Several lock makers have asked us for an inline machine that finishes their lock cylinders, because today people put the springs and pins in with tweezers. Plan on twelve a year at a middle price. The bodies come from the plug line with plug and key pins in. They're brass, 40 long, 18 wide, 32 high, under 0.3 kg, with a 6 mm cross hole at mid-length, 7 above the underside. Five 3 mm chambers, 21 deep, sit at 5.5 pitch down the middle of the top. Key pins are 4 to 6.5 long. Each chamber still needs a driver (4.5 long), a spring (9.5), grease, and a closing pin (3.05 across, 4.5 long) pressed in until it's 0.4 under the top. A lock with a pin or spring missing mustn't leave closed.

I want 500 locks an hour and half an hour between refills. Setters stand at it, so keep the work 900 to 1,100 mm above the floor. Bodies are filled from low trolleys: filling edge no higher than 650. Finished locks leave in trays of twelve, handed over at 300 or lower; allow 5 kg a tray. It gets 4.6 x 2.2 m of floor, 2 m of height and 1.4 tonnes. The halls are dry, with one 220 V 50 Hz socket (1 kW at most) and air at 0.5 to 0.8 MPa. Put an emergency stop at the panel and one at the filling end. After a stop nothing may restart by itself, and nothing raised may come down. Customers fence it themselves.

We're a small special-machine builder: saws, lathes, mills, grinding, welding, sheet metal, printers and a fitting shop. Around us are foundries, forges, moulders, extruders, laser cutters, platers, coaters and the usual automation dealers.

The designer's answer:

## What a chamber and a clock demand

Key pin, driver and spring stack to 18–20.5 mm in a 21 mm chamber. They end 0.5–3 mm under the top, so nothing stands proud on the way. The closing pin reaches 4.9 mm down and leaves 16.1 mm, which preloads the spring by 1.9–4.4 mm.

500 locks an hour is 7.2 s each. I plan a 6.3 s cycle.

Pressing is the heavy load. A pin has 43 mm² of wall (π × 3.05 × 4.5). With the brass yielding at about 200 MPa and friction of 0.15, it needs 1.3 kN, so five need 6.5 kN. This is an estimate to be tested.

## Eighteen places in 4.6 m

The work stands in one row of 18 places at 150 mm pitch. From 17 down to 0: load and seat (17), feel for key pins (13), drivers (11), springs (9), grease (8 and 6), feel for spring tops (4), press (1), unload (0). The press base is 204 wide and would overlap the foot of a station at place 2, so that place stays empty.

| Choice | Taken | Rejected, and why |
|---|---|---|
| Pitch | 150: 4,100 overall | 200 adds 17 × 50 = 850, giving 4,950 |
| Transfer | One bar with 17 gravity pawls | Chain: 0.1 % wear over 2,550 mm is 2.6 mm; a locating pin catches 1.5 |
| Power | Air cylinders | Electric axes: nearly all strokes have two fixed ends, and the press alone takes 6.5 kN × 0.08 m/s = 520 W |
| Magazine | Low, with a hoist | At track height a 20° floor puts the filling edge near 1,185 |
| Hoist | 500 lift plus 150 at the head | One 650 stroke makes post and cylinder 150 taller each: about 2,025 with its hose |
| Deck | 20 plate, ground to 19.5 | 30 plate adds about 175 kg: 1,415 kg |
| Press bore | 150: 8.8 kN at 0.5 MPa | 125 gives 6.1 kN |

## Moving and holding a lock

The slot is 18.3 wide for an 18 mm lock. A sprung ball at each of places 0 to 16 holds the lock against the rear wall, which is the datum. Pawls push 24–32 mm above its underside, high enough to tip it, so a cover runs 0.3 mm above the locks. It also keeps the chambers shut. The bar travels 165 mm, 15 past the pitch, so that each pawl can drop behind the next lock.

At five places a tapered pin enters the cross hole. Its 3 mm tip in a 6 mm hole corrects up to 1.5 mm.

Drivers, springs and closing pins come down tubes into a slide with five pockets, each about one part deep. The slide moves 48 mm to the chambers; a comb or the punch pushes the parts down.

The depth probe closes on anything less than 4 mm under the top. A good spring lies at 3 or higher; with a driver missing it lies at 5 or lower. A lock found wrong gets no closing pins, and the machine halts when it reaches place 0.

## Force against need

Forces are at 0.5 MPa.

| Axis | Gives | Needs |
|---|---|---|
| Index, bore 50, rod 20 | 825 N | 54 kg × 2.2 m/s² + about 105 N friction = 224 N |
| Hoist, bore 32 | 345 N | about 7.3 kg: 72 N |
| Reach and shuttle, bore 25 | 206 N | about 3 kg × 3.3 m/s² = 10 N, plus friction |
| Unloader traverse, bore 20 | 132 N | under 2 kg, sideways |
| Row pusher, bore 20 | 157 N | about 115 N with a full magazine leaning on the row |
| Side lift, bore 32 | 402 N | 7 kg + 5 kg: 118 N |
| Gripper | 40 N a jaw, holds 16 N at friction 0.2 | lock: 3 N |
| Press, bore 150 | 8.8 kN | 6.5 kN |

The index arrives at up to 0.6 m/s. At 0.8 MPa that is 54 × 0.6²/2 + 1,319 N × 0.015 m = 30 J, into a 58 J absorber at each end. Four size 20 rails carry the bar. The small upright slides, the shuttle and the unloader's traverse run on size 15 miniature rails, the feed slides in milled guides; the side lift runs on two 20 mm shafts.

## A press that stops on metal

The piston lands on the press head, so pin depth follows from lengths and not from pressure. The cast head is lower cylinder cover, ram bearing seat and bracket in one. Four M12 tie rods at 30 N m clamp with about 50 kN, against 14.1 kN at 0.8 MPa.

If pins jam, the stand carries those 14.1 kN. Beside the lower head bolts that makes about 14 MPa of tension. The deck is the weak member: 14.1 kN × 165 mm over only the base's 204 mm width, less two 12 mm threads, gives 204 MPa, against a yield of 225. That is under a tenth of reserve, before the threads' notches, so the stiffening asked for under Verdicts must carry a jam too. In normal pressing it is 94 MPa.

## Pieces at twelve machines a year

This volume pays for no moulds or dies. One foundry pattern is worthwhile.

| Pieces | Material | Process and what it asks |
|---|---|---|
| Frame | S235 tube 50 x 3 | sawn, welded, powder coated; pads tapped after welding |
| Skins, floors, panels | DC01, 1.5 and 2 mm | laser, bent; inside radius equals thickness |
| Decks | S235 | laser, ground both faces, drilled; set on shims |
| Track, covers, feed guides, tube blocks | 42CrMo4 | milled, blackened |
| Bar, yoke, brackets, station feet, posts and arms | S235 | sawn, milled |
| Pawls; their blocks | C45; cast iron | milled |
| Feed slides, ram bush | phosphor bronze | milled, turned |
| Press head | cast iron | sand cast with draft; 3 mm stock on top and back |
| Press cap, barrel, piston | aluminium 6061-T6 | milled, turned; barrel hard anodised |
| Press ram | C45 | turned, hard chromed |
| Seat pad, probe holders | acetal | milled |
| Chute | stainless 304 | laser, bent |

Except at the press base and the loose tray, one piece of each dowelled pair has one round hole and one slot, so the scatter of dowel distance can't jam them.

Bought: all other cylinders, grippers, rails, ball bushes, valves, feeders, grease gear, probes and controls.

## Hoses, wires and stopping

Air passes a service unit in a niche at the near end, then a distributor, then five valve islands and the press valve. Each island collects its switches into one multicore cable. Hoses to moving parts hang in free loops.

Both stop buttons open one safety relay. It cuts valve power, stops the feeders and dumps the air; it closes only on reset, and the PLC program must then wait for start. Closed-centre valves hold hoist, loader head, side lift, small slides, feeds, locators and grippers. With two-position valves, a small slide stopped in mid-stroke would finish it as soon as reset brings the air back.

The press valve vents both its lines, so a pressing ram loses its force at once. Only seal friction would then hold the ram up, so a piloted check valve at the lower port keeps the air under the piston. The price is that a ram stopped on its way up runs on to the top, and one stopped on its way down can turn back and run there too, with up to 13 kN at 0.8 MPa; hands must stay clear of it until then. This stays open: a spring-closed clamp must hold the ram instead, so that this air can be vented too; the model has none yet. Buttons on the elbows of all these cylinders let the trapped air out.

## Building and servicing it

1. Weld and coat the frame; fit side lift and electrical plate.
2. Level, splice and screw down the decks; add track, covers, rails and bar.
3. Add index drive, shuttle, locators and feeds; dowel on the bench-built stations.
4. Set the press stand to the track, then ream base and deck together. That stand then belongs to that deck.
5. Add unloader, feeders, valve islands and console; pipe and wire them; fit the panels.
6. Add the loader last and tie it to the cabinet; panels come off again to connect it.

Each panel comes off with four screws. The lift's shafts draw out upward through the deck, once the slide bar and its first rail are off.

## Verdicts

| Target | Verdict |
|---|---|
| 500 an hour | To be tested: 571 by the cycle; a tray comes every 76 s and must be changed within about 13 s |
| 30 min between refills | Met for the bodies: 14 rows × 26 = 364 locks, 38 min. Met for pins and grease: 1,250 pins are 40 cm³, or with the gaps between them about 3 mm deep on a bowl's 170 mm floor, and 250 shots of at most 0.5 cm³ take 125 of a pot's 600. To be tested: whether the spring drum works with the 1,250 springs that half an hour takes |
| Closing pin 0.4 under | Missed by estimate: set by a metal stop, less the deck's flex. Over the base's width that is about 6,500 × 165³ / (3 × 210,000 × 126,000) = 0.37 mm, nearly the whole 0.4, so the deck must first be stiffened between track and stand; how has to be worked out, and the depth then tested |
| No faulty lock closed | Missed for closing pins: nothing feels for a missing one after the press. Before the lock leaves, probes must push on each pin harder than the lock's springs can resist, as a bare spring may stand only 0.1 mm lower than a closing pin; room and inputs for them have to be worked out. The model has neither these probes nor the stiffer deck yet. The rest is to be tested; key pin length isn't checked |
| Work 900–1,100 high | Met: 976 |
| Filling edge ≤ 650 | Met: 550 |
| Trays of twelve, ≤ 300, 5 kg | Height met: the tray stands at 245; force met; loose filling to be tested |
| 4.6 x 2.2 x 2 m | Met: about 4.10 x 1.98 x 1.72 with hoses and the bend of the mains cable |
| 1.4 t | 1,240 kg by estimate; to be weighed |
| 220 V, 1 kW | Met: two bowls of 120 W and a 240 W power supply make 480 W, with the supply's losses 600 W at most |
| Air 0.5–0.8 MPa | Press force to be tested at 0.5; bought cylinders, valve islands and fittings rated 0.8 or more |
| Two stops, no restart | Stops met: console and hoist post. No restart: missed at the press, until that clamp keeps a stopped ram from turning back. Not shown elsewhere: the PLC program must clear all outputs at a stop and hold them off until start; it has still to be written and tested |
| Nothing raised comes down | Hoist, loader head, side lift, small slides and press are held by trapped air. Of the 0.5 MPa under a raised piston, a small slide of 1 kg needs 0.06 (10 N on 173 mm²), the hoist 0.10 (72 N on 691 mm²), the loaded side lift 0.15 (118 N on 804 mm²) and the press ram with its 7 kg 0.004 (69 N on 16,400 mm²). The creep of them all is to be tested; whatever sinks needs a brake |
| Middle price | Not costed |

Other trade-offs: locks fall about 75 mm to the chute and again into the tray, which may mark them. The lock makers have yet to be asked whether they allow that; if not, chute and tray need a soft lining. The PLC has two spare inputs and its extension one. There is no guard, so the customer's fence must be wired into the stop circuit.

design.py (build123d, millimetres) builds the pieces and their assembly, and ends with product, the parts list, where each made piece names the folder of its shop programs. Its other words: bodies: what moves as one, the first standing still; joins: how the copies of a body hold; joints: a tree, each at 0 in the pose drawn; stops: copies that meet at the end of a range; couples: gears, screws, belts and cables; cables: drawn only; order: each copy with the way it comes from, and how far; show: about six seconds of the product at work; yearly: how many are made in a year; spec: the ratings, loads, sizes and flows of such a product; drives: what moves each axis; tools: tool points with their payload; tolerances: datums, sizes and fits that matter, by piece. Part 1 of 6:

FILE: design.py
"""Inline lock cylinder assembly machine: x across the cabinet, y along the track, z up. The locks travel toward -y."""

import math
from collections import namedtuple
from contextlib import contextmanager

from build123d import *


X, Y, Z = Vector(1, 0, 0), Vector(0, 1, 0), Vector(0, 0, 1)
CUT, UP = Mode.SUBTRACT, (Align.CENTER, Align.CENTER, Align.MIN)


def span(half, middle=0):
    return middle - half, middle + half


def grid(x, y, z):
    """Every point that the given values, or lists of values, make."""
    xs, ys, zs = (v if isinstance(v, (list, tuple)) else [v] for v in (x, y, z))
    return [(a, b, c) for a in xs for b in ys for c in zs]


def spaced(pitch, count, middle=0):
    return [middle + pitch * (k - (count - 1) / 2) for k in range(count)]


# Metric screws: ISO 261 pitch, ISO 273 clearance hole, counterbore, ISO 4762 head and key, flats of nuts
COARSE = {3: 0.5, 4: 0.7, 5: 0.8, 6: 1, 8: 1.25, 10: 1.5, 12: 1.75, 16: 2, 24: 3}
CLEAR = {3: 3.4, 4: 4.5, 5: 5.5, 6: 6.6, 8: 9, 10: 11, 12: 13.5}
SINK = {3: 6.5, 4: 8, 5: 10, 6: 11, 8: 15, 10: 18, 12: 20}
HEAD = {3: (5.5, 2.5), 4: (7, 3), 5: (8.5, 4), 6: (10, 5), 8: (13, 6), 10: (16, 8), 12: (18, 10)}
FLATS = {4: 7, 5: 10, 6: 10, 8: 13, 10: 16, 12: 18, 16: 24, 20: 30, 22: 30, 30: 36}
G18, G14 = (9.73, 0.907), (13.16, 1.337)  # ISO 228 ports: diameter, pitch
DOWEL, SMALL_DOWEL, LEAD_IN, G6 = 6, 4, 0.5, 0.02  # G6: what a ground shaft lies under its size
DOWEL_SLOT, SLOT_DEEP = (2, 0.04), {4: 9, 6: 13}  # the slot for the second dowel of a pair: its play along and across, and by dowel its depth in a thick piece
EDGE_BREAK = 0.3  # on cut edges that a hand meets
WASHERS = {10: (10.5, 20, 2), 12: (13, 24, 2.5)}  # ISO 7089: bore, outside, thickness

# The work: a brass lock body, its edges broken 0.5, with a 6 mm cross hole and a row of 3 mm pin chambers, 21 deep. It comes from the plug line with its plug
# and the key pins of its code (4 to 6.5 long) in it. Here each chamber gets a driver and a spring, which then lies 0.5 to 3 under the top; the closing pin,
LOCK_L, LOCK_W, LOCK_H = 40, 18, 32
CHAMBERS, CHAMBER_WAY = spaced(5.5, 5), 3.2  # CHAMBER_WAY: the holes that the parts pass through
PIN_L, SPRING_L, CLOSING_DEEP = 4.5, 9.5, 0.4  # PIN_L: driver and closing pin; the latter ends CLOSING_DEEP under the top

# Cabinet
WIDTH, LENGTH, FRAME_Z, FRAME_H = 730, 3350, 128, 800
TUBE, TUBE_WALL, TUBE_R = 50, 3, 4
HALF = TUBE / 2
SKIN, PANEL_T, PANEL_GAP, PANEL_LIP = 2, 1.5, 2, 15
FRAME_TOP = FRAME_Z + FRAME_H
SIDE_XS, RAIL_ZS = (HALF, WIDTH - HALF), (FRAME_Z + HALF, FRAME_TOP - HALF)
BAY_H, BAY_Z, CROSS_L = FRAME_H - 2 * TUBE, FRAME_Z + TUBE, WIDTH - 2 * TUBE
BAY_MID = BAY_Z + BAY_H / 2
SEAM_Y, FAR_BAY = 1520, 840  # the two halves of the frame meet at SEAM_Y
POST_YS = (HALF, SEAM_Y - HALF, SEAM_Y + HALF, SEAM_Y + HALF + FAR_BAY + TUBE, LENGTH - HALF)
RECESS_Y, RECESS_DEEP = (355, 790), 130
UPRIGHT_YS = (RECESS_Y[0] - HALF, RECESS_Y[1] + HALF)
TAB, TAB_T, TAB_HOLE = 45, 6, 20
PAD_T = 15
BOSS, BOSS_L, BOSS_CHAMFER = 16, 12, 2.5  # threaded bosses in the tubes
FLOOR_LAP = 10
NICHE_X, NICHE_Z, NICHE_DEEP, NICHE_RISE = (77, 357), (270, 560), 115, 90
NICHE_HOLES = grid(0, 45, (390, 445, 500))
SERVICE_AT, SERVICE_SCREWS = (200, 465), grid(span(45), 0, 50)
SWITCH_AT, GLAND_AT = (280, 220), (280, -260)  # on the rear panel, from its middle

# Deck
DECK_T, DECK_GROUND, SHIM_T, DECK_GAP = 19.5, 0.25, 0.5, 1  # 20 plate, ground on both faces and levelled on a shim at each screw
DECK_Z = FRAME_TOP + SKIN + SHIM_T + DECK_T
DECK_X = (10, WIDTH - 10)
DECK_SCREWS = [(360, 280), (190, 380), (655, 570), *[(x, y) for x in (135, 655) for y in (865, 1445, 1595, 2385, 3275)]]
SPLICE_AT, SPLICE, SPLICE_SCREWS, SPLICE_DOWELS = (420, SEAM_Y), (400, 80, 15), grid(spaced(180, 3), span(22), 0), grid(span(150), span(22), 0)
ISLANDS = {"near": (640, 330), "middle": (560, 1220), "insert": (520, 2340), "far": (560, 2900)}
DECK_PORTS = {name: (x, y + 158) for name, (x, y) in ISLANDS.items()}
PORT_D, GROMMET_D, FLOOR_PORT = 40, 20, (150, FAR_BAY - 150)
ISLAND_HALF, ISLAND_SCREWS, VALVE_YS = 72, grid(0, span(80), 0), spaced(17, 7)

# Track: places 0 (unloading) to 17 (loading), heights from the deck
TRACK_X, PITCH, FIRST_Y, PLACES_N = 100, 150, 580, 18
NEST_YS = [FIRST_Y + PITCH * k for k in range(PLACES_N)]
TRACK_W, TRACK_H, TRACK_FLOOR, TRACK_LEAD = 40, 40, 26, 25
SLOT_X, LOCK_TOP = (-LOCK_W / 2 - 0.3, LOCK_W / 2), TRACK_FLOOR + LOCK_H  # the rear wall is the datum: a lock against it has its chambers at x = 0
TRACKS = ((0, 5), (5, 6), (11, 6))  # first place and number of places of each length
TRACK_SCREWS, TRACK_DOWELS = (85, 385, 685), (265, 715)  # each length has both dowels in one deck
COVER_X, COVER_Z, COVER_PLAY, COVER_BOLT_X, COVER_DOWELS = (-3, 19), (TRACK_H, TRACK_H + 22), 0.3, 13.5, (130, 730)
PLUNGER_Y, PLUNGER_Z = 8, 30  # at each place a sprung ball brakes the lock and holds it against the rear wall
PRESS_Y, UNLOAD_Y, LOAD_Y = NEST_YS[1], NEST_YS[0], NEST_YS[17]
SEAT_YS, PROBE_YS = {"seat": LOAD_Y}, {"key pin": NEST_YS[13], "depth": NEST_YS[4]}
INSERT_YS = {"driver": NEST_YS[11], "spring": NEST_YS[9]}
GREASE_YS = {"far grease": NEST_YS[8], "near grease": NEST_YS[6]}
STATION_YS = {**SEAT_YS, **PROBE_YS, **INSERT_YS, **GREASE_YS}
LOCATOR_YS, FEED_YS = {**PROBE_YS, **INSERT_YS, "press": PRESS_Y}, {**INSERT_YS, "closing pin": PRESS_Y}

# Profile rails: width, height, waist, hole pitch, screw, hole, counterbore and depth; carriage height, gap, width, length, holes along, across, depth
MINI = dict(w=15, h=10, waist=12.6, pitch=40, m=3, hole=3.5, bore=6, sink=4.5, top=16, gap=4, wide=32, long=42, along=20, across=25, deep=4)
SIZE20 = dict(w=20, h=17.5, waist=14.6, pitch=60, m=5, hole=6, bore=9.5, sink=8.5, top=30, gap=4.6, wide=44, long=77.5, along=36, across=32, deep=6)
RAILS = {"Index": (SIZE20, 260, 4), "Slide": (MINI, 110, 3), "Shuttle": (MINI, 430, 11), "Traverse": (MINI, 250, 6), "Post": (SIZE20, 600, 10)}  # size, length, holes


def rail_holes(name, middle=0):
    size, _, count = RAILS[name]
    return spaced(size["pitch"], count, middle)


# Round cylinders (ISO 6432 up to 25), by bore: barrel, cap, cap length, nose thread, nose length, rod, shoulder to thread, rod thread, its pitch and length, length less stroke
ROUND = {16: (17.3, 20, 12, 16, 18, 6, 22, 6, 1, 16, 52), 20: (21.3, 27, 16, 22, 20, 8, 24, 8, 1.25, 20, 60),
         25: (26.5, 30, 17, 22, 22, 10, 28, 10, 1.25, 22, 64), 32: (33.6, 38, 19, 30, 26, 12, 34, 10, 1.25, 22, 69.5)}
SLIDE_STROKE, TRAVERSE, REACH, HOIST, HEAD_STROKE, ROW_STROKE, LOCATE, JAW_STROKE = 50, 200, 300, 500, 150, 500, 10, 4
CYLINDERS = {"Slide": (16, SLIDE_STROKE), "Traverse": (20, TRAVERSE), "Reach": (25, REACH), "Hoist": (32, HOIST)}
FEED_TRAVEL, REACH_TRAVEL = SLIDE_STROKE - 2, REACH - 4  # these end on stops of their own, before the piston meets its cap

# Transfer
INDEX_STROKE = PITCH + 15  # the pawls go past the locks, so that they can drop behind them
BAR_X, BAR_W, BAR_T, BAR_Y = 38, 60, 20, (320, 3045)
BAR_Z = DECK_Z + SIZE20["top"]
CARRIAGE_YS, RAIL_DATUMS = (470, 1290, 2040, 2790), span(90)  # each rail is pushed against two dowels
PAWL_LEAD, PAWL_Z, PAWL_SWING, PAWL_T = 35, DECK_Z + 75, 35, 15
PAWL_YS = [y + PAWL_LEAD for y in NEST_YS[:-1]]
PAWL_X, PAWL_SHAFT, PAWL_FLAT, PAWL_STOP_R, PAWL_SLOT_DEEP = COVER_X[0] - 1 - PAWL_T, 10, 4, 13, 6  # x from the track's middle: the pawl runs beside the cover
BLOCK_X, BLOCK_Y, BLOCK_SCREWS = (-85, PAWL_X - 0.2), (-12, 28), grid((-76, -40), 15, 0)
WEIGHT_X, WEIGHT_D, WEIGHT_L, WEIGHT_SEAT, WEIGHT_STUB = -115, 10, 105, 7.5, 32
YOKE_W, YOKE_END, YOKE_SCREWS = 60, 290, (12, 48)
INDEX_X, INDEX_Y, INDEX_Z, INDEX_BOLTS = 250, 165, DECK_Z + 60, span(24)
DRIVE_T, DRIVE_SCREWS = 30, span(20)
ANGLE_T = 10
INDEX_FEET, STOP_FEET, SHUTTLE_FEET = grid(span(32), 40, 0), grid(span(11), 35, 0), grid(span(24), 35, 0)
STOP_X, STOP_GAP, ABSORBER, ABSORBER_L = 160, 30, (20, 1.5), 88

# Infeed shuttle, from the loading place
TONGUE_X, TONGUE_Y, TONGUE_Z = (-16, 490), (-22, 28), (MINI["top"], 38)
BACKSTOP_D, BACKSTOP_DEEP, NEST_LEAD = 4, 6, 2
BACKSTOP_Y, REST_H, REST_SCREWS = LOCK_L / 2 + 2 + BACKSTOP_D / 2, MINI["top"] - 0.1, grid(0, span(12), 0)
TONGUE_CARRIAGES, LINK_X, LINK_SCREWS = (360, 440), 475, span(14)
SHUTTLE_RAIL_X = (sum(TONGUE_CARRIAGES) - REACH) / 2
SHUTTLE_NOSE = (130, 110, 55)

# Stations, from the middle of their place on the deck
STAND_Y, STAND_T, STAND_X, FOOT_T = -70, 25, (100, 160), 15
FOOT_XS, FOOT_YS = (80, 180), span(22, STAND_Y)
POST_SCREWS, POST_DOWELS = (grid(span(half, sum(STAND_X) / 2), STAND_Y, 0) for half in (10, 23))
ARM_X, ARM_Z = (45, 180), (210, 260)
ARM_SCREWS, ARM_DOWELS = (grid(0, STAND_Y, span(half, sum(ARM_Z) / 2)) for half in (7, 19))
SHELF_SCREWS = grid((78, 170), STAND_Y, 0)
TOOL_X, TOOL_Z, TOOL_SCREWS = (1, 17), (150, 243), grid(0, span(8), 160)
SLIDE_X = TOOL_X[1] + MINI["top"]
SLIDE_Z, SLIDE_CARRIAGE, SLIDE_AXIS = (120, ARM_Z[1]), 205, 9
SLIDE_HEAD_T, HEAD_SCREWS = 10, grid(SLIDE_X + 6, span(14), 0)
COMB_T, COMB_TIP, COMB_FINGER = 1.5, LOCK_TOP + SLIDE_STROKE - 1, 18
PAD_X, PAD_HALF, PAD_TOP = (TOOL_X[0] - 10, TOOL_X[0]), 15, TOOL_Z[0] + 18  # where comb, seat pad and probe holder are screwed on
HOLDER_FOOT, HOLDER_RECESS_X, PROBE_D, PROBE_Z = (116, 128), -3, 3, (114, 128.5)
PROBES = {"key pin": ("Long probe", 20), "depth": ("Short probe", 5)}  # how far under the lock's top a probe's tip goes if nothing stops it
NEEDLE_W = 22
NEEDLE_SHIFT = NEEDLE_W / 2 - TOOL_X[0]  # a grease station stands back so far, for the needle valve's axis lies in front of its tool block
PILLAR_D, PILLAR_H, SHELF_T = 20, 175, 15
POT_AT, PUMP_AT, POT_SCREWS = (65, 0), (155, 0), span(18)
DRUM_AT, DRUM_SCREWS = (210, STAND_Y), grid(25, POT_SCREWS, 0)
SHIELD_SCREWS = grid(130, 0, (150, 190))

# Locators and feed slides
LOCATOR_X, LOCATOR_H, LOCATOR_Z, FEED_HALF = (20.5, 50.5), 52, 33, 35
LOCATOR_SCREWS, LOCATOR_DOWELS, COMPACT_SCREWS = grid(30, span(26), 0), grid(42, span(26), 0), ((-11, -11), (11, 11))
FEED_X, FEED_TOP, FEED_W, FEED_END_T = (COVER_X[1] + 0.2, 140), 74, 32, 18
FEED_FLOOR, FEED_TUBE, TUBE_BLOCK_X, TUBE_BLOCK_T = COVER_Z[1] + 0.1, 4.5, (22, 60), 16
FEED_AXIS, FEED_TAIL, FEED_SCREWS, FEED_STEP = 68, 130, grid(0, span(26), 63), TUBE_BLOCK_X[1] + FEED_TRAVEL
POCKET_PLAY, TUBE_BLOCK_TONGUE = 0.2, FEED_W - 0.4
FEED_STOPS = grid(FEED_TAIL + SMALL_DOWEL / 2, span(11), 0)
BOWLS, BOWL_FEET = {"closing pin": (520, 970), "driver": (560, 2000)}, grid(span(74), span(74), 0)

# Press, from the middle of its place on the deck
PRESS_BORE, BARREL_D, PRESS_STROKE = 150, 160, 60
CAP_W, CAP_R, CAP_Z, TIE_RODS, TIE_D = 175, 20, (500, 535), span(68), 12
TIE_THREADS, TIE_OUT = (20, 22), 16
HEAD_Z, HEAD_FLANGE, HEAD_HEEL, HEAD_STOCK = (288, 398), 18, 240, 3
SEAT_D, SEAT_DEEP, BARREL_GROOVE, BARREL_ROOT = 159, 8, (2.5, 5.15), 156  # the barrel's spigots, each with an O-ring 155 x 2
SEAT_Z = (HEAD_Z[1] - SEAT_DEEP, CAP_Z[0] + SEAT_DEEP)
HOLLOW_X, HOLLOW_W, HOLLOW_Z, BOSS_D = (-53, 87), 96, (225, 360), 68
RAM_D, BUSH_D, BUSH_Z, PISTON_T = 40, 50, (288, 388), 34
PISTON_GROOVE, BAND_GROOVE, BAND_T, PISTON_SINK = (11, 17.6), (21, 31.2), 1.5, 18
PISTON_Z = SEAT_Z[0] + PRESS_STROKE
HOLDER_D, HOLDER_Z, PUNCH_SHANK = 100, (234, 284), 20
PUNCH_D, PUNCH_PIN, PUNCH_PIN_OUT, PUNCH_FLAT = 32, (2.5, 20), 10, 10
PUNCH_L = HOLDER_Z[0] - PRESS_STROKE - LOCK_TOP + CLOSING_DEEP - PUNCH_PIN_OUT
GUIDE_Z, GUIDE_SCREWS, WINDOW_D = (150, 170), grid(0, span(10), 160), 82
RAM_STUD, RAM_STUD_L, RAM_FLATS, RAM_FLAT_Z, SPIGOT_GROOVE = (20, 1.5), 24, 36, (8, 20), (3, 5.65)
THROAT, WALL_T, WALL_TOP, STAND_BASE_T, RIB_T, RIB_Y = 125, 25, 355, 20, 20, 55
HEAD_BOLTS, HEAD_DOWELS = grid(0, span(26), (268, 336)), grid(0, span(26), 302)
PRESS_FEET, PRESS_DOWELS = grid((165, 320), span(83), 0), grid(245, span(83), 0)
HEAD_PORT_Z, RETURN_X, CAP_PORT_X, VALVE_SCREWS = 372, 60, 50, grid(178, 0, (285, 310))
PRESS_SWITCH_ZS = (CAP_Z[0] - 16 - PRESS_STROKE, CAP_Z[0] - 16)

# Side lift
LIFT_Y, LIFT_STROKE, LIFT_ROD, LIFT_PLATE_T, RODLESS_X = 624, 500, 20, 12, 85
LIFT_RODS, LIFT_SCREWS = span(71), span(115)
LIFT_FOOT_Z, PLATFORM_Z, PLATFORM_T = 22, 725, 20
RODLESS_STUB, RODLESS_STUB_L, SLEEVE_D = (22, 1.5), 11, 30
BUSH_SCREWS, SLIDER_SCREWS, LIFT_SWITCH, LIFT_FLOAT = span(15.2), span(22), (72, 80, 0), 3
TRAY_AT, TRAY, TRAY_T, TRAY_BACK, TRAY_PINS = (-35, -12), (72, 150, 50), 1.5, (100, 120), grid(-15, span(40), 0)

# Unloader
COLUMN_X, COLUMN_D, COLUMN_BLOCK_Z, COLUMN_SCREW_ZS = -40, 25, (758, 838), (772, 824)
COLUMN_Z, COLUMN_ARM_Z, ARM_SET_SCREWS = (778, 1130), (1090, 1130), (1101, 1119)
COLUMN_FLAT, COLUMN_FLATS = COLUMN_D / 2 - 1.5, ((0, 56), (COLUMN_Z[1] - COLUMN_Z[0] - 36, COLUMN_Z[1] - COLUMN_Z[0]))
DROP_X, JAW_FRONT, CROSS_T = TRACK_X - TRAVERSE, 18, 16
BEAM_T, BEAM_X, BEAM_Z, BEAM_RAIL_Z = 16, (-160, 145), (1055, 1155), 1105
BEAM_Y = UNLOAD_Y - JAW_FRONT - SLIDE_X - CROSS_T - MINI["top"]  # its face toward the slide
COLUMN_ARM_SCREWS, BEAM_END_SCREWS = grid(span(12, COLUMN_X), 0, 1122), grid(0, -BEAM_T / 2, span(18, BEAM_RAIL_Z))
TRAVERSE_AXIS = (MINI["top"] + CROSS_T / 2, BEAM_RAIL_Z)
BEAM_STOP_T, BEAM_STOP_SCREWS = 8, grid(BEAM_X[0], -BEAM_T / 2, (1124, 1146))
HANGER_T, HANGER_SCREWS = 8, grid((-130, -75), 0, 1066)
CHUTE_AT, CHUTE_SLOPE, CHUTE_W, CHUTE_T, CHUTE_L = (-170, 960), 45, 70, 1.5, 110
CHUTE_SCREWS, SPACER_SCREWS, CHUTE_SCREW_Z, SPOUT_SCREWS, SPOUT_L = (35, 65), (20, 50), 32, grid(95, span(25), 0), 65
SPACER_T = UNLOAD_Y - CHUTE_W / 2 - BEAM_Y - HANGER_T  # it brings the chute's middle under the jaws

# Gripper, from the middle of its mounting holes
FINGER_Y, FINGER_X, JAW_T, JAW_SCREW_ZS, JAW_TIP, PINION_R = 20, -12, 5, (-36, -43), -65, 3

# Loader
BASE_T = 15
BASE_TOP = FRAME_Z + BASE_T
LOADER_FEET = ((-1018, 2975), (-385, 2975), (-1018, 3675), (-560, 3675))
BOX_X, BOX_Y, BOX_TOP, BOX_T = (-1050, -440), (2940, 3150), 305, 3
ROW_FLOOR, PICK_X, CHANNEL_SCREWS = 343, TRACK_X - REACH - REACH_TRAVEL, grid((-980, -760, -540), LOAD_Y, 0)
ROW_FENCE = LOAD_Y - LOCK_L / 2 - 0.5
PUSHER_AT, PUSHER_FEET, PUSHER_H, FINGER_AT = (-753, 3010), grid(span(286), span(32), 0), 52, -700
FINGER_SCREWS, FINGER_T, PUSHER_FOOT_H, WELD_NUT_H = grid((-22, 0), span(20), 0), 10, 42, 4
ROW_PAWL = (-59, ROW_FENCE - 1.5 - PAWL_X - PUSHER_AT[1], ROW_FLOOR + PAWL_Z - DECK_Z - TRACK_FLOOR - BOX_TOP)  # its pivot, from the pusher's slider; its block stays behind the fence
ROW_STOP, ROW_STOP_D = (PICK_X + LOCK_W / 2 + 4, LOAD_Y - 8), 8
MAGAZINE_X, MAGAZINE_Y, MAGAZINE_SLOPE, MAGAZINE_T, GATE_Z = (-1030, -560), (3152, 3700), 20, 3, (386, 445)
ROW_END, CHANNEL_X = (MAGAZINE_X[0] - 0.5 - ROW_STOP_D / 2, ROW_STOP[1]), (-1045, -470)
CLAMP_AT, CLAMP_T, CLAMP_SCREWS = (-745, BOX_Y[0], 195), 16, grid(0, 0, span(17))
HOIST_X, HOIST_Y, HOIST_W, HOIST_T, HOIST_TOP = -335, 3280, 90, 30, 1095
HOIST_FEET, HOIST_HEAD_T = span(28), 12
REACH_Z, REACH_Y, REACH_ROD, REACH_RODS = 530, 3205, 12, span(25)
REACH_X, REACH_BEAM_T, REACH_ENDS, REACH_END_H, REACH_SCREWS = (-553, -168), 20, (22, 15), 80, span(22)
REACH_BEAM_Y = HOIST_Y - SIZE20["top"] - REACH_BEAM_T / 2
SLIDER_X, SLIDER_L, SLIDER_T, TWIN_SCREWS = -505, 70, 40, grid(span(29), 0, span(10))
TWIN_TOP, TWIN_LINK_SCREWS, HANGER_X, LINK_T = 79, grid(span(24), -12.5, 0), (-476, -464), 10
TWIN_PORTS = grid(-28, -25, (-120, 45))
GRIP_DEEP, GRIP_LINK_SCREWS = 12, span(12)  # the jaws' tips reach GRIP_DEEP under the lock's top, and their shoulders clear it by 2
GRIP_Z = ROW_FLOOR + LOCK_H - GRIP_DEEP - JAW_TIP
SET_DOWN = DECK_Z + TRACK_FLOOR + 1 - ROW_FLOOR - HOIST  # the head's travel at which a lock hangs 1 over the nest's floor
DOG, DOG_STOP_Y, DOG_STOP_Z = 16, REACH_Y - 14 - LOAD_Y, REACH_Z + REACH_END_H / 2 - SET_DOWN  # the dog's section, and the tip of its stop screw
DOG_SCREWS = grid(0, span(12), DOG_STOP_Z + 10 + DOG / 2)
STOP_BOX_Z, STOP_BOX_SCREWS = 800, grid(span(27), 0, 0)
TIE_Z, TIE_T, TIE_SCREWS = RAIL_ZS[1], 12, (90, 170)
LOW_TIE, LOW_TIE_Y, LOW_TIE_SCREWS = (80, 40, 5), 3040, grid((-410, -330), 3022, 0)
LOADER_ISLAND = (-450, 3480)

# Console and signal tower
CONSOLE_AT, CONSOLE_TURN, CONSOLE_Z = (490, 278), -55, 1128
CONSOLE_W, CONSOLE_H, CONSOLE_D = 260, 235, 90
SCREEN, SCREEN_CUT, SCREEN_Z = (204, 145), (192, 138), 145
BUTTON_XS, BUTTON_Z, BUTTON_HOLE = spaced(46, 5), 36, 22.3  # IEC 60947-5-1
CONSOLE_POST_D, CONSOLE_POST_WALL, FLANGE_T, FLANGE_SCREWS, CONSOLE_HOLE = 40, 3, 8, grid(span(22), span(58), 0), 30
SCREEN_CLIPS, CLIP_SCREW, BACKING_T = span(60), 5, 6
TOWER_AT, TOWER_D, TOWER_POLE, TOWER_LENS, TOWER_FEET = (560, 735), 60, 454, 74, grid(span(18), span(18), 0)

# Electrical plate, from its middle
PLATE_X, PLATE_Y, PLATE_W, PLATE_H, PLATE_T = 450, SEAM_Y + TUBE + FAR_BAY / 2, 700, 600, 4
PLATE_SCREWS = grid(span(325), span(270), 0)
DIN_YS, DIN_L, DUCT_YS, RAIL_SCREW_XS = (170, -10), 560, (265, 80, -100), span(262)
TERMINAL_AT, BOARD_AT, BOARD, BOARD_HOLES, STANDOFF = (-140, -200), (140, -200), (150, 70, 1.6), grid(span(70), span(30), 0) + grid(span(30), 30, 0), 10
BOARD_JACKS, JACK_Y = spaced(20, 7), 27  # 24 V in; safety relay, PLC, extension, touch panel; safe 24 V in; valves
FUSED_JACKS, FUSE_YS = (2, 3, 4, 5, 7), (13, -9.5)
DISTRIBUTOR_AT, DISTRIBUTOR_SCREWS, DISTRIBUTOR_PORTS = (520, 560), grid(0, span(80), 0), grid(0, spaced(22, 6), 44)
EARTH_AT, PANEL_EARTH_AT, FRAME_EARTH_AT = (-280, -230, 0), (200, -200, 0), (540, 620, 0)
WASHER_T, LUG_T, LUG_L = 1.6, 1, 20
PLUG_AT, COUPLER_AT = (1000, 2100), (90, -190)
# Switchgear on the rails: row, middle, width, height, depth
SWITCHGEAR = {"Breaker": (0, -220, 36, 85, 70), "Contactor": (0, -160, 45, 80, 85), "Power supply": (0, -80, 63, 110, 115), "Safety relay": (0, 0, 68, 100, 110),
              "Pin feeder controller": (0, 100, 70, 110, 100), "Driver feeder controller": (0, 180, 70, 110, 100), "PLC": (1, -120, 220, 90, 86), "PLC extension": (1, 100, 180, 90, 86)}
DUCT_W, DUCT_H, DUCT_PITCH, WIRE_ZS = 40, 60, 20, (22, 36)

# Flow control elbows, by the tube that they take: thread, pitch, stud, flats, body, height of the outlet, its reach
ELBOWS = {4: (5, 0.8, 4, 8, 9, 9, 17), 6: (*G18, 5, 13, 13, 12, 22), 8: (*G14, 8, 17, 17, 15, 27)}
PILOT_REACH = 18  # from the axis of the press's check elbow to the mouth of its pilot port


# Features: each works on the part that is being built. way is the direction in which it grows or is drilled.

def block(x, y, z, mode=Mode.ADD):
    with Locations((x[0], y[0], z[0])):
        Box(x[1] - x[0], y[1] - y[0], z[1] - z[0], align=Align.MIN, mode=mode)


def moved(points, x=0, y=0, z=0):
    return [(p[0] + x, p[1] + y, p[2] + z) for p in points]


def rounds(points, way, d, length, mode=Mode.ADD):
    with Locations(*[Plane(p, z_dir=way) for p in points]):
        Cylinder(d / 2, length, align=UP, mode=mode)


def hexagon(point, way, flats, length, mode=Mode.ADD):
    with BuildSketch(Plane(point, z_dir=way)) as section:
        RegularPolygon(flats / 2, 6, major_radius=False)
    extrude(section.sketch, length, mode=mode)


def drilled(points, way, d, depth):
    rounds(points, way, d, depth, CUT)


def blind(points, way, d, depth):
    """A hole that ends in the drill's point."""
    drilled(points, way, d, depth)
    with Locations(*[Plane(Vector(p) + way * depth, z_dir=way) for p in points]):
        Cone(d / 2, 0, 0.3 * d, align=UP, mode=CUT)


def tap_drill(m, pitch):
    d = m - pitch
    return round(d + 0.001, 1) if d < 13 else round(2 * d) / 2


def tapped(points, way, m, depth, pitch=None):
    """A blind thread, drilled three pitches deeper."""
    pitch = pitch or COARSE[m]
    drilled(points, way, m, depth)
    blind(points, way, tap_drill(m, pitch), depth + 3 * pitch)


def lead_in(points, way, d):
    with Locations(*[Plane(p, z_dir=way) for p in points]):
        Cone(d / 2 + LEAD_IN, d / 2, LEAD_IN, align=UP, mode=CUT)


def reamed(points, way, d, depth, through=True):
    """An H7 hole with a lead-in; a blind one is drilled a little deeper."""
    drilled(points, way, d, depth)
    lead_in(points, way, d)
    if not through:
        blind(points, way, d - 0.2 if d <= 13 else d - 0.5, depth + 1)


def slotted(points, way, along, d, depth):
    """A seat for a dowel that is close across and free along, with a lead-in."""
    length, width = (d + play for play in DOWEL_SLOT)
    for point in points:
        with BuildSketch(Plane(point, along, way)) as slot:
            SlotOverall(length, width)
        with BuildSketch(Plane(point, along, way)) as mouth:
            SlotOverall(length + 2 * LEAD_IN, width + 2 * LEAD_IN)
        extrude(slot.sketch, depth, mode=CUT)
        extrude(mouth.sketch, LEAD_IN, taper=45, mode=CUT)


def dowel_seats(pair, way, d, depth, slot_deep=None, through=True):
    """For two dowels that stand in another piece: a reamed hole sets the place, and a slot that points at it the direction."""
    hole, slot = pair
    reamed([hole], way, d, depth, through)
    slotted([slot], way, Vector(slot) - Vector(hole), d, slot_deep or depth)


def counterbored(points, way, m, depth, sink):
    drilled(points, way, CLEAR[m], depth)
    drilled(points, way, SINK[m], sink)


def countersunk(points, way, m, depth):
    """For the head of an ISO 10642 screw."""
    drilled(points, way, CLEAR[m], depth)
    with Locations(*[Plane(p, z_dir=way) for p in points]):
        Cone(1.12 * m, m / 2, 0.62 * m, align=UP, mode=CUT)


def plate(outline, thickness, plane=Plane.XY, radius=0, mode=Mode.ADD):
    with BuildSketch(plane) as shape:
        Polygon(*outline, align=None)
        if radius:
            fillet(shape.vertices(), radius)
    extrude(shape.sketch, thickness, dir=plane.z_dir, mode=mode)


def break_edges(across=Axis.Z, sides=(0, -1)):
    """Every edge of those faces of a flat blank."""
    chamfer([edge for side in sides for edge in faces().sort_by(across)[side].edges()], EDGE_BREAK)


def corners(u, v):
    return [(u[0], v[0]), (u[1], v[0]), (u[1], v[1]), (u[0], v[1])]


def side_view(y):
    """The x-z plane at y; it extrudes toward -y."""
    return Plane.XZ.offset(-y)


def turned(profile, at=(0, 0, 0), way=Z, mode=Mode.ADD):
    """Revolves (diameter, length along way) points."""
    axis = Plane(at, z_dir=way)
    with BuildSketch(Plane(at, x_dir=axis.x_dir, z_dir=-axis.y_dir)) as section:
        Polygon(*[(d / 2, z) for d, z in profile], align=None)
    revolve(section.sketch, Axis(at, way), mode=mode)


def tube(way, length):
    with BuildSketch(Plane((0, 0, 0), z_dir=way)) as section:
        RectangleRounded(TUBE, TUBE, TUBE_R)
        RectangleRounded(TUBE - 2 * TUBE_WALL, TUBE - 2 * TUBE_WALL, TUBE_R - TUBE_WALL, mode=CUT)
    extrude(section.sketch, length)


def angle_bar(width, height, foot):
    """An angle standing on z = 0, its back on y = 0, its foot toward +y."""
    plate([(0, 0), (foot, 0), (foot, ANGLE_T), (ANGLE_T, ANGLE_T), (ANGLE_T, height), (0, height)], width, Plane.YZ.offset(-width / 2))


def flange(middle, out, up, width, leg, t, angle=90, ears=0):
    """A fold of inside radius t. It starts at middle, on the outer face of a flat that runs toward out, and turns toward up; its leg is wider by ears."""
    plane, a = Plane(middle, x_dir=out, z_dir=out.cross(up)), math.radians(angle)
    rim = lambda r, turn, on=0: (r * math.sin(turn) + on * math.cos(turn), 2 * t - r * math.cos(turn) + on * math.sin(turn))
    with BuildSketch(plane) as bend:
        with BuildLine():
            for r in (t, 2 * t):
                ThreePointArc(rim(r, 0), rim(r, a / 2), rim(r, a))
            for turn in (0, a):
                Line(rim(t, turn), rim(2 * t, turn))
        make_face()
    with BuildSketch(plane) as straight:
        Polygon(rim(2 * t, a), rim(2 * t, a, leg), rim(t, a, leg), rim(t, a), align=None)
    extrude(bend.sketch, width / 2, both=True)
    extrude(straight.sketch, width / 2 + ears, both=True)


def pan(width, depth, height, t):
    """An open box on z = 0 whose four walls meet corner to corner."""
    block(span(width / 2 - 2 * t), span(depth / 2 - 2 * t), (0, t))
    for out, reach, across in ((X, width, depth), (-X, width, depth), (Y, depth, width), (-Y, depth, width)):
        flange(out * (reach / 2 - 2 * t), out, Z, across - 4 * t, height - 2 * t, t, ears=t - 0.3)


def break_walls():
    """The corner edges and the rim of a pan, on its outside."""
    walls = [faces().sort_by(across)[side] for across in (Axis.X, Axis.Y) for side in (0, -1)]
    chamfer([edge for wall in walls for edge in wall.edges().sort_by(Axis.Z)[-3:]], EDGE_BREAK)


def trough(length, width, height, t):
    """A channel along x, on z = 0."""
    block((0, length), span(width / 2 - 2 * t), (0, t))
    for out in (Y, -Y):
        flange(X * (length / 2) + out * (width / 2 - 2 * t), out, Z, length, height - 2 * t, t)


def carriage_holes(size, along, middle):
    """Offsets of a carriage's four screws: along the rail, then across it."""
    return span(size["along"] / 2, along), span(size["across"] / 2, middle)


# Frame

def make_post():
    with BuildPart() as post:
        tube(Z, FRAME_H)
    return post.part


def make_near_rail():
    with BuildPart() as rail:
        tube(Y, SEAM_Y - 2 * TUBE)
    return rail.part


def make_lift_rail():
    with BuildPart() as rail:
        tube(Y, SEAM_Y - 2 * TUBE)
        drilled(moved(grid(0, LIFT_RODS, HALF), y=LIFT_Y - TUBE), -Z, LIFT_ROD + 2, TUBE)
        drilled(moved(grid(0, LIFT_SCREWS, HALF), y=LIFT_Y - TUBE), -Z, BOSS, TUBE_WALL)
    return rail.part


def make_far_rail():
    with BuildPart() as rail:
        tube(Y, FAR_BAY)
    return rail.part


def make_cross_tube():
    with BuildPart() as cross:
        tube(X, CROSS_L)
    return cross.part


def make_tie_tube():
    with BuildPart() as cross:
        tube(X, CROSS_L)
        drilled(moved(grid(TIE_SCREWS, HALF, 0), x=-TUBE), -Y, BOSS, TUBE_WALL)
    return cross.part


def make_upright():
    with BuildPart() as upright:
        tube(Z, BAY_H)
    return upright.part


def make_column_upright():
    with BuildPart() as upright:
        tube(Z, BAY_H)
        drilled(moved(grid(HALF, 0, COLUMN_SCREW_ZS), z=-BAY_Z), -X, SINK[8], TUBE_WALL)  # the heads pass
        drilled(moved(grid(-HALF, 0, COLUMN_SCREW_ZS), z=-BAY_Z), X, CLEAR[8], TUBE_WALL)
    return upright.part


def make_plate_upright():
    with BuildPart() as upright:
        tube(Z, BAY_H)
        drilled([(HALF, 0, BAY_H / 2 + y) for _, y, _ in PLATE_SCREWS[:2]], -X, BOSS, TUBE_WALL)
    return upright.part


def make_weld_boss():
    """The weld fills its chamfer and is dressed flush with the tube; the thread is cut afterwards."""
    with BuildPart() as boss:
        turned([(0, 0), (BOSS - 2 * BOSS_CHAMFER, 0), (BOSS, BOSS_CHAMFER), (BOSS, BOSS_L), (0, BOSS_L)])
        drilled([(0, 0, 0)], Z, 6, BOSS_L)
    return boss.part


def make_foot_pad():
    with BuildPart() as pad:
        plate(corners(span(HALF), span(HALF)), PAD_T, radius=TUBE_R)
        drilled([(0, 0, 0)], Z, 16, PAD_T)
    return pad.part


def make_deck_pad():
    with BuildPart() as pad:
        plate(corners(span(HALF), span(HALF)), PAD_T, radius=TUBE_R)
        drilled([(0, 0, 0)], Z, 10, PAD_T)
    return pad.part


def make_panel_tab():
    with BuildPart() as tab:
        plate([(0, 0), (TAB, 0), (TAB, 15), (15, TAB), (0, TAB)], TAB_T)
        drilled([(TAB_HOLE, TAB_HOLE, 0)], Z, 5, TAB_T)
    return tab.part


def within(points, y):
    """Those of the points that lie between the two y, measured from the first."""
    return [(p[0], p[1] - y[0], p[2] if len(p) > 2 else 0) for p in points if y[0] < p[1] < y[1]]


def cable_ways(y, thickness):
    drilled(within(DECK_PORTS.values(), y), Z, PORT_D, thickness)
    if y[0] == 0:
        drilled(within([CONSOLE_AT, TOWER_AT], y), Z, CONSOLE_HOLE, thickness)


def skin(y):
    plate(corners((0, WIDTH), (0, y[1] - y[0])), SKIN, radius=TUBE_R)
    break_edges()
    drilled(within(DECK_SCREWS, y), Z, 14, SKIN)
    cable_ways(y, SKIN)


def make_near_skin():
    with BuildPart() as sheet:
        skin((0, SEAM_Y))
        drilled(moved(grid(HALF, LIFT_RODS, 0), y=LIFT_Y), Z, LIFT_ROD + 2, SKIN)
    return sheet.part


def make_far_skin():
    with BuildPart() as sheet:
        skin((SEAM_Y, LENGTH))
    return sheet.part


def floor_sheet(length):
    """It laps under the bottom rails, clear of the foot pads."""
    block((TUBE - FLOOR_LAP, WIDTH - TUBE + FLOOR_LAP), (-FLOOR_LAP, length + FLOOR_LAP), (0, SKIN))
    for x in ((0, TUBE + 8), (WIDTH - TUBE - 8, WIDTH)):
        for y in ((-TUBE, 8), (length - 8, length + TUBE)):
            block(x, y, (0, SKIN), CUT)
    break_edges()
    drilled([(*FLOOR_PORT, 0)], Z, PORT_D, SKIN)


def make_near_floor():
    with BuildPart() as sheet:
        floor_sheet(SEAM_Y - 2 * TUBE)
        drilled(moved(DISTRIBUTOR_SCREWS, DISTRIBUTOR_AT[0], DISTRIBUTOR_AT[1] - TUBE), Z, CLEAR[6], SKIN)
    return sheet.part


def make_far_floor():
    with BuildPart() as sheet:
        floor_sheet(FAR_BAY)
        drilled([FRAME_EARTH_AT], Z, CLEAR[6], SKIN)
    return sheet.part


def liner_holes():
    return [(LIFT_PLATE_T + z, LIFT_Y + y + ELBOWS[6][5] - sum(RECESS_Y) / 2, 0) for _, y, z in rodless_ports()]


def make_recess_liner():
    with BuildPart() as liner:
        trough(BAY_H, RECESS_Y[1] - RECESS_Y[0], RECESS_DEEP - TUBE_R, SKIN)
        chamfer(liner.edges().filter_by(Axis.X).group_by(Axis.Z)[-1].sort_by(Axis.Y)[1:3], EDGE_BREAK)
        drilled(liner_holes(), Z, GROMMET_D, SKIN)
    return liner.part


def make_recess_sill():
    """It closes the recess behind a rail."""
    with BuildPart() as sill:
        block((TUBE, RECESS_DEEP + 6), RECESS_Y, (0, SKIN))
    return sill.part


def make_low_tie():
    wide, deep, wall = LOW_TIE
    with BuildPart() as tie:
        block((BOX_X[1], 35), span(wide / 2), (0, deep))
        block((BOX_X[1], 35), span(wide / 2 - wall), (wall, deep), CUT)
        drilled([(x, wide / 2, LOW_TIE_Y - y) for x, y, _ in LOW_TIE_SCREWS], -Y, CLEAR[8], wall)
    return tie.part


# Panels: the face lies on z = 0, the lips point to +z

def panel(opening):
    w, h, t = opening / 2 - PANEL_GAP, BAY_H / 2 - PANEL_GAP, PANEL_T
    plate(corners(span(w), span(h)), t, radius=2)
    break_edges(sides=[0])
    for way in (1, -1):
        block(sorted((way * (w - 3 * t), way * w)), span(h - TAB - 1), (0, t), CUT)
        block(span(w - TAB - 1), sorted((way * (h - 3 * t), way * h)), (0, t), CUT)
        block(sorted((way * (w - 3 * t), way * (w - 2 * t))), span(h - TAB - 4), (0, t))
        block(span(w - TAB - 4), sorted((way * (h - 3 * t), way * (h - 2 * t))), (0, t))
        flange(X * way * (w - 2 * t), X * way, Z, 2 * (h - TAB - 4), PANEL_LIP - 2 * t, t)
        flange(Y * way * (h - 2 * t), Y * way, Z, 2 * (w - TAB - 4), PANEL_LIP - 2 * t, t)
    drilled(panel_screws(opening), Z, CLEAR[5] + 0.5, t)


def panel_screws(width, height=BAY_H):
    return grid(span(width / 2 - TAB_HOLE), span(height / 2 - TAB_HOLE), 0)


def make_narrow_panel():
    with BuildPart() as sheet:
        panel(UPRIGHT_YS[0] - HALF - TUBE)
    return sheet.part


def make_side_panel():
    with BuildPart() as sheet:
        panel(CROSS_L)
    return sheet.part


def make_wide_panel():
    with BuildPart() as sheet:
        panel(FAR_BAY)
    return sheet.part


def make_rear_panel():
    with BuildPart() as sheet:
        panel(RECESS_Y[1] - TUBE)
    return sheet.part


def make_switch_panel():
    with BuildPart() as sheet:
        panel(FAR_BAY)
        with BuildSketch():
            with Locations((-100, 220), (-100, -220)):
                with GridLocations(20, 0, 12, 1):
                    SlotOverall(90, 6, rotation=90)
        extrude(amount=PANEL_T, mode=CUT)
        chamfer(sheet.edges(Select.LAST).group_by(Axis.Z)[0], EDGE_BREAK)
        drilled([(*SWITCH_AT, 0)], Z, BUTTON_HOLE, PANEL_T)
        drilled([(*GLAND_AT, 0)], Z, 20.3, PANEL_T)
        drilled([PANEL_EARTH_AT], Z, CLEAR[6], PANEL_T)
    return sheet.part


def make_niche_panel():
    with BuildPart() as sheet:
        panel(CROSS_L)
        block([WIDTH / 2 - x for x in reversed(NICHE_X)], [z - BAY_MID for z in NICHE_Z], (0, PANEL_T), CUT)
        chamfer(sheet.edges(Select.LAST).group_by(Axis.Z)[0], EDGE_BREAK)
    return sheet.part


def make_niche_back():
    """Roof, back wall and sloping floor in one strip, measured from the cabinet's corner."""
    t, width, middle = PANEL_T, NICHE_X[1] - NICHE_X[0], sum(NICHE_X) / 2
    slope = math.atan2(NICHE_DEEP - t, NICHE_RISE)
    low, run = NICHE_Z[0] + NICHE_RISE, NICHE_DEEP - t - 2 * t * (1 - math.cos(slope))
    with BuildPart() as strip:
        block(NICHE_X, (NICHE_DEEP, NICHE_DEEP + t), (low, NICHE_Z[1] - t))
        flange((middle, NICHE_DEEP + t, NICHE_Z[1] - t), Z, -Y, width, NICHE_DEEP - 2 * t, t)
        flange((middle, NICHE_DEEP + t, low), -Z, -Y, width, (run + t * (1 - math.cos(slope))) / math.sin(slope), t, math.degrees(slope))
        drilled(moved(SERVICE_SCREWS, SERVICE_AT[0], NICHE_DEEP, SERVICE_AT[1]), Y, CLEAR[6], t)
    return strip.part


def make_niche_side():
    back = NICHE_DEEP + 6
    with BuildPart() as side:
        plate([(PANEL_T, NICHE_Z[0] - 10), (back, NICHE_Z[0] + NICHE_RISE - 6), (back, NICHE_Z[1] + 6), (PANEL_T, NICHE_Z[1] + 6)], PANEL_T, Plane.YZ)
        drilled(NICHE_HOLES, X, GROMMET_D, PANEL_T)
    return side.part


# Decks: their undersides lie on z = 0

def station_origins():
    return [(TRACK_X + NEEDLE_SHIFT * (name in GREASE_YS), y) for name, y in STATION_YS.items()]


def stop_frames():
    return Location((STOP_X, BAR_Y[0] - STOP_GAP, 0)), Location((STOP_X, BAR_Y[0] + YOKE_W + INDEX_STROKE + STOP_GAP, 0), (0, 0, 180))


def shuttle_frame():
    return Location((TRACK_X + SHUTTLE_NOSE[0] + ANGLE_T, LOAD_Y + SHUTTLE_NOSE[1], 0), (0, 0, 90))


def placed(frame, points):
    return [tuple((frame * Location(p)).position) for p in points]


def track_start(first):
    return NEST_YS[first] - TRACK_LEAD


def deck_threads():
    """Size, depth and places of the deck's tapped holes; a depth of DECK_T goes through."""
    stations = [p for x, y in station_origins() for p in moved(grid(FOOT_XS, FOOT_YS, 0), x, y)]
    return [
        (3, 9, grid(rail_holes("Shuttle", TRACK_X + SHUTTLE_RAIL_X), LOAD_Y, 0)),
        (5, 13, [p for y in CARRIAGE_YS for p in grid(BAR_X, rail_holes("Index", y + INDEX_STROKE / 2), 0)]
         + [p for at in ISLANDS.values() for p in moved(ISLAND_SCREWS, *at)] + moved(TOWER_FEET, *TOWER_AT)),
        (6, 13, [(TRACK_X, track_start(first) + y, 0) for first, _ in TRACKS for y in TRACK_SCREWS]
         + [p for y in LOCATOR_YS.values() for p in moved(LOCATOR_SCREWS, TRACK_X, y)]
         + [p for frame in stop_frames() for p in placed(frame, STOP_FEET)] + placed(shuttle_frame(), SHUTTLE_FEET) + moved(REST_SCREWS, TRACK_X, LOAD_Y)
         + placed(Location((*CONSOLE_AT, 0), (0, 0, CONSOLE_TURN)), FLANGE_SCREWS)),
        (8, DECK_T, stations + moved(SPLICE_SCREWS, *SPLICE_AT) + moved(INDEX_FEET, INDEX_X, INDEX_Y) + [p for at in BOWLS.values() for p in moved(BOWL_FEET, *at)]),
        (12, DECK_T, moved(PRESS_FEET, TRACK_X, PRESS_Y))]


def deck_dowels():
    """Those that stand in the deck before anything is set on it."""
    return ([(TRACK_X, track_start(first) + y, 0) for first, _ in TRACKS for y in TRACK_DOWELS] + moved(SPLICE_DOWELS, *SPLICE_AT)
            + [p for y in LOCATOR_YS.values() for p in moved(LOCATOR_DOWELS, TRACK_X, y)] + [p for x, y in station_origins() for p in moved(grid(FOOT_XS, STAND_Y, 0), x, y)])


def rail_datums():
    return [(BAR_X - (SIZE20["w"] + DOWEL) / 2, y + INDEX_STROKE / 2 + dy, 0) for y in CARRIAGE_YS for dy in RAIL_DATUMS]


def deck(outline, y):
    plate(outline, DECK_T, radius=6)
    break_edges()
    cable_ways(y, DECK_T)
    drilled(within(DECK_SCREWS, y), Z, CLEAR[12], DECK_T)  # wide for M10, so that the decks can be brought into line
    reamed(moved(within(deck_dowels() + rail_datums() + moved(PRESS_DOWELS, TRACK_X, PRESS_Y), y), z=DECK_T), -Z, DOWEL, DECK_T)
    for m, depth, points in deck_threads():
        if tops := moved(within(points, y), z=DECK_T):
            (drilled if depth == DECK_T else tapped)(tops, -Z, m, depth)


def make_near_deck():
    (front, back), end = DECK_X, SEAM_Y - DECK_GAP / 2
    with BuildPart() as table:
        deck([(front, 285), (190, 285), (190, 130), (400, 130), (400, 215), (back, 215), (back, end), (front, end)], (0, SEAM_Y))
        drilled(moved(grid(HALF, LIFT_RODS, 0), y=LIFT_Y), Z, LIFT_ROD + 1, DECK_T)
    return table.part


def make_far_deck():
    with BuildPart() as table:
        deck(corners(DECK_X, (DECK_GAP / 2, LENGTH - SEAM_Y - 10)), (SEAM_Y, LENGTH))
    return table.part


def make_splice_plate():
    """It locates the two decks to each other, each by a hole and a slot, and holds their tops flush."""
    length, width, thick = SPLICE
    with BuildPart() as splice:
        block(span(length / 2), span(width / 2), (0, thick))
        drilled(SPLICE_SCREWS, Z, CLEAR[8], thick)
        for pair in (SPLICE_DOWELS[::2], SPLICE_DOWELS[1::2]):
            dowel_seats(pair, Z, DOWEL, thick)
    return splice.part


# Track and transfer

def place_ys(places, shift=0):
    return [TRACK_LEAD + PITCH * k + shift for k in range(places)]


def cover_screws(places):
    return grid(COVER_BOLT_X, place_ys(places, PITCH / 2), 0)


def track(places):
    length = places * PITCH - 0.5
    block(span(TRACK_W / 2), (0, length), (0, TRACK_H))
    block(SLOT_X, (0, length), (TRACK_FLOOR, TRACK_H), CUT)
    counterbored(grid(0, TRACK_SCREWS, TRACK_FLOOR), -Z, 6, TRACK_FLOOR, 7)
    dowel_seats(grid(0, TRACK_DOWELS, 0), Z, DOWEL, TRACK_FLOOR, SLOT_DEEP[DOWEL])
    drilled(grid(TRACK_W / 2, place_ys(places), LOCATOR_Z), -X, 6.5, TRACK_W / 2)
    drilled(grid(-TRACK_W / 2, place_ys(places, PLUNGER_Y), PLUNGER_Z), X, 6, TRACK_W / 2)
    tapped(moved(cover_screws(places), z=TRACK_H), -Z, 4, 10)
    reamed(grid(COVER_BOLT_X, COVER_DOWELS, TRACK_H), -Z, SMALL_DOWEL, 8.5, False)


def cover(places, start):
    """It stands on the track's rear wall. Its lip holds the locks down and keeps their chambers shut; at each place parts and tools pass through it."""
    low, top = COVER_Z
    along = (start, places * PITCH - 0.5)
    block(COVER_X, along, COVER_Z)
    block((COVER_X[0], SLOT_X[1] + COVER_PLAY), along, (low, LOCK_TOP + COVER_PLAY), CUT)
    drilled(grid(0, [y + chamber for y in place_ys(places) if y > start for chamber in CHAMBERS], top), -Z, CHAMBER_WAY, top - low)
    drilled(moved(cover_screws(places), z=top), -Z, CLEAR[4], top - low)
    dowel_seats(grid(COVER_BOLT_X, COVER_DOWELS, low), Z, SMALL_DOWEL, top - low, SLOT_DEEP[SMALL_DOWEL])


def make_long_cover():
    with BuildPart() as bar:
        cover(TRACKS[1][1], 0)
    return bar.part


def make_short_cover():
    """It ends behind the last lock, which the unloader lifts out."""
    with BuildPart() as bar:
        cover(TRACKS[0][1], TRACK_LEAD + LOCK_L / 2 + 1)
    return bar.part

def make_long_track():
    with BuildPart() as bar:
        track(TRACKS[1][1])
    return bar.part


def make_short_track():
    with BuildPart() as bar:
        track(TRACKS[0][1])
    return bar.part


def make_slide_bar():
    start = BAR_Y[0]
    with BuildPart() as bar:
        block(span(BAR_W / 2), (0, BAR_Y[1] - start), (0, BAR_T))
        for y in CARRIAGE_YS:
            along, across = carriage_holes(SIZE20, y - start, 0)
            drilled(grid(across, along, 0), Z, CLEAR[5], BAR_T)
        drilled([(TRACK_X + x - BAR_X, y + dy - start, 0) for y in PAWL_YS for x, dy, _ in BLOCK_SCREWS], Z, 6, BAR_T)
        drilled(grid(-BAR_W / 2, YOKE_SCREWS, BAR_T / 2), X, CLEAR[8], BAR_W)
    return bar.part


def make_yoke():
    start = BAR_X + BAR_W / 2
    with BuildPart() as yoke:
        block((0, YOKE_END - start), (0, YOKE_W), (0, BAR_T))
        tapped(grid(0, YOKE_SCREWS, BAR_T / 2), X, 8, 19)
        tapped(moved(grid(DRIVE_SCREWS, 0, BAR_T / 2), x=INDEX_X - start), Y, 8, 19)
    return yoke.part


def make_drive_block():
    with BuildPart() as drive:
        block(span(30), (-DRIVE_T, 0), (-35, 22))
        drilled([(0, 0, 0)], -Y, 16, DRIVE_T)
        drilled(grid(DRIVE_SCREWS, 0, BAR_Z + BAR_T / 2 - INDEX_Z), -Y, CLEAR[8], DRIVE_T)
    return drive.part


def make_index_bracket():
    with BuildPart() as bracket:
        angle_bar(90, 100, 60)
        drilled([(0, 0, INDEX_Z - DECK_Z)], Y, 22, ANGLE_T)
        drilled(moved(grid(INDEX_BOLTS, 0, INDEX_BOLTS), z=INDEX_Z - DECK_Z), Y, CLEAR[6], ANGLE_T)
        drilled(INDEX_FEET, Z, CLEAR[8], ANGLE_T)
    return bracket.part


def make_stop_bracket():
    with BuildPart() as bracket:
        angle_bar(40, 60, 50)
        drilled([(0, 0, BAR_Z + BAR_T / 2 - DECK_Z)], Y, ABSORBER[0], ANGLE_T)
        drilled(STOP_FEET, Z, CLEAR[6], ANGLE_T)
    return bracket.part


def make_pawl_block():
    low = BAR_Z + BAR_T - PAWL_Z
    with BuildPart() as bearing:
        block(BLOCK_X, BLOCK_Y, (low, low + 40))
        reamed([(BLOCK_X[0], 0, 0)], X, PAWL_SHAFT, BLOCK_X[1] - BLOCK_X[0])
        counterbored(moved(BLOCK_SCREWS, z=low + 40), -Z, 6, 40, 7)
        reamed([(BLOCK_X[1], PAWL_STOP_R, 0)], -X, DOWEL, 12, False)
    return bearing.part


def make_pawl_shaft():
    head, collar, tip, d = WEIGHT_X - 9, BLOCK_X[0] - 0.1, PAWL_X + PAWL_T, PAWL_SHAFT - 0.04
    with BuildPart() as shaft:
        turned([(0, head), (16, head), (18, head + 1), (18, collar), (d, collar), (d, tip - 0.5), (d - 1, tip), (0, tip)], way=X)
        block((head, WEIGHT_X + 8), span(9), (-9, -WEIGHT_SEAT), CUT)  # the drill starts on this flat
        block((PAWL_X + 2, tip), span(5), (PAWL_FLAT, 5), CUT)  # flat for the set screw
        drilled([(WEIGHT_X, 0, -9)], Z, WEIGHT_D, 18)
    return shaft.part


def make_pawl():
    """It hangs behind a lock and pushes with its tip; the arc slot gives it both stops."""
    reach, drop = PAWL_LEAD - LOCK_L / 2, PAWL_Z - DECK_Z - LOCK_TOP + 8
    with BuildPart() as pawl:
        plate([(-reach, -drop), (4 - reach, -drop), (20, -6), (20, 14), (-reach + 3, 14), (-reach, 0)], PAWL_T, Plane.YZ, 1.5)
        reamed([(0, 0, 0)], X, PAWL_SHAFT, PAWL_T)
        drilled([(PAWL_T / 2, 0, 14)], -Z, 5, 14)
        with BuildSketch(Plane.YZ):
            with BuildLine(mode=Mode.PRIVATE):
                path = CenterArc((0, 0), PAWL_STOP_R, 0.3, PAWL_SWING - 0.6)
            SlotArc(path, DOWEL + 0.2)
        extrude(amount=PAWL_SLOT_DEEP, mode=CUT)
    return pawl.part


def make_pawl_weight():
    with BuildPart() as weight:
        turned([(0, WEIGHT_STUB), (WEIGHT_D - 1.1, WEIGHT_STUB), (WEIGHT_D - 0.1, WEIGHT_STUB - 0.5), (WEIGHT_D - 0.1, 0), (WEIGHT_D, -0.5),
                (WEIGHT_D, 1 - WEIGHT_L), (WEIGHT_D - 2, -WEIGHT_L), (0, -WEIGHT_L)])
    return weight.part


# Infeed shuttle

def tongue_screws(z):
    return [p for x in TONGUE_CARRIAGES for p in grid(*carriage_holes(MINI, x, 0), z)]


def make_shuttle_tongue():
    (low, top), (front, rear) = TONGUE_Z, SLOT_X
    with BuildPart() as tongue:
        block(TONGUE_X, TONGUE_Y, TONGUE_Z)
        block(SLOT_X, TONGUE_Y, (TRACK_FLOOR, top), CUT)
        chamfer([edge for edge in tongue.edges().filter_by(Axis.Y).group_by(Axis.Z)[-1] if front - 0.1 < edge.center().X < rear + 0.1], NEST_LEAD)
        reamed([(0, BACKSTOP_Y, TRACK_FLOOR)], -Z, BACKSTOP_D, BACKSTOP_DEEP + 0.5, False)
        counterbored(tongue_screws(top), -Z, 3, top - low, 5.5)
        drilled(grid(LINK_X, LINK_SCREWS, low), Z, 6, top - low)
    return tongue.part


def make_tongue_rest():
    """It takes the seat pad's push on the nest."""
    with BuildPart() as rest:
        block(span(15), span(22), (0, REST_H))
        counterbored(moved(REST_SCREWS, z=REST_H), -Z, 6, REST_H, 7)
    return rest.part


def make_shuttle_link():
    low = TONGUE_Z[1]
    with BuildPart() as link:
        block(span(10), (TONGUE_Y[0], SHUTTLE_NOSE[1] + 15), (low, low + 30))
        counterbored(grid(0, LINK_SCREWS, low + 30), -Z, 6, 30, 7)
        drilled([(-10, *SHUTTLE_NOSE[1:])], X, 10, 20)
    return link.part


def make_shuttle_bracket():
    with BuildPart() as bracket:
        angle_bar(66, 80, 50)
        drilled([(0, 0, SHUTTLE_NOSE[2])], Y, 22.5, ANGLE_T)
        drilled(SHUTTLE_FEET, Z, CLEAR[6], ANGLE_T)
    return bracket.part


# Stations

def make_station_foot():
    with BuildPart() as foot:
        block((FOOT_XS[0] - 15, FOOT_XS[1] + 15), span(32.5, STAND_Y), (0, FOOT_T))
        drilled(grid(FOOT_XS, FOOT_YS, 0), Z, CLEAR[8], FOOT_T)
        dowel_seats(grid(FOOT_XS, STAND_Y, 0), Z, DOWEL, FOOT_T)
        counterbored(POST_SCREWS, Z, 8, FOOT_T, 8.5)
        dowel_seats(moved(POST_DOWELS, z=FOOT_T), -Z, DOWEL, FOOT_T)
    return foot.part


def make_station_post():
    with BuildPart() as post:
        block(STAND_X, span(STAND_T / 2, STAND_Y), (FOOT_T, ARM_Z[0]))
        for z, way in ((FOOT_T, Z), (ARM_Z[0], -Z)):
            tapped(moved(POST_SCREWS, z=z), way, 8, 17)
            reamed(moved(POST_DOWELS, z=z), way, DOWEL, 8.5, False)
        drilled(moved(SHIELD_SCREWS, y=STAND_Y - STAND_T / 2), Y, 6, STAND_T)
    return post.part
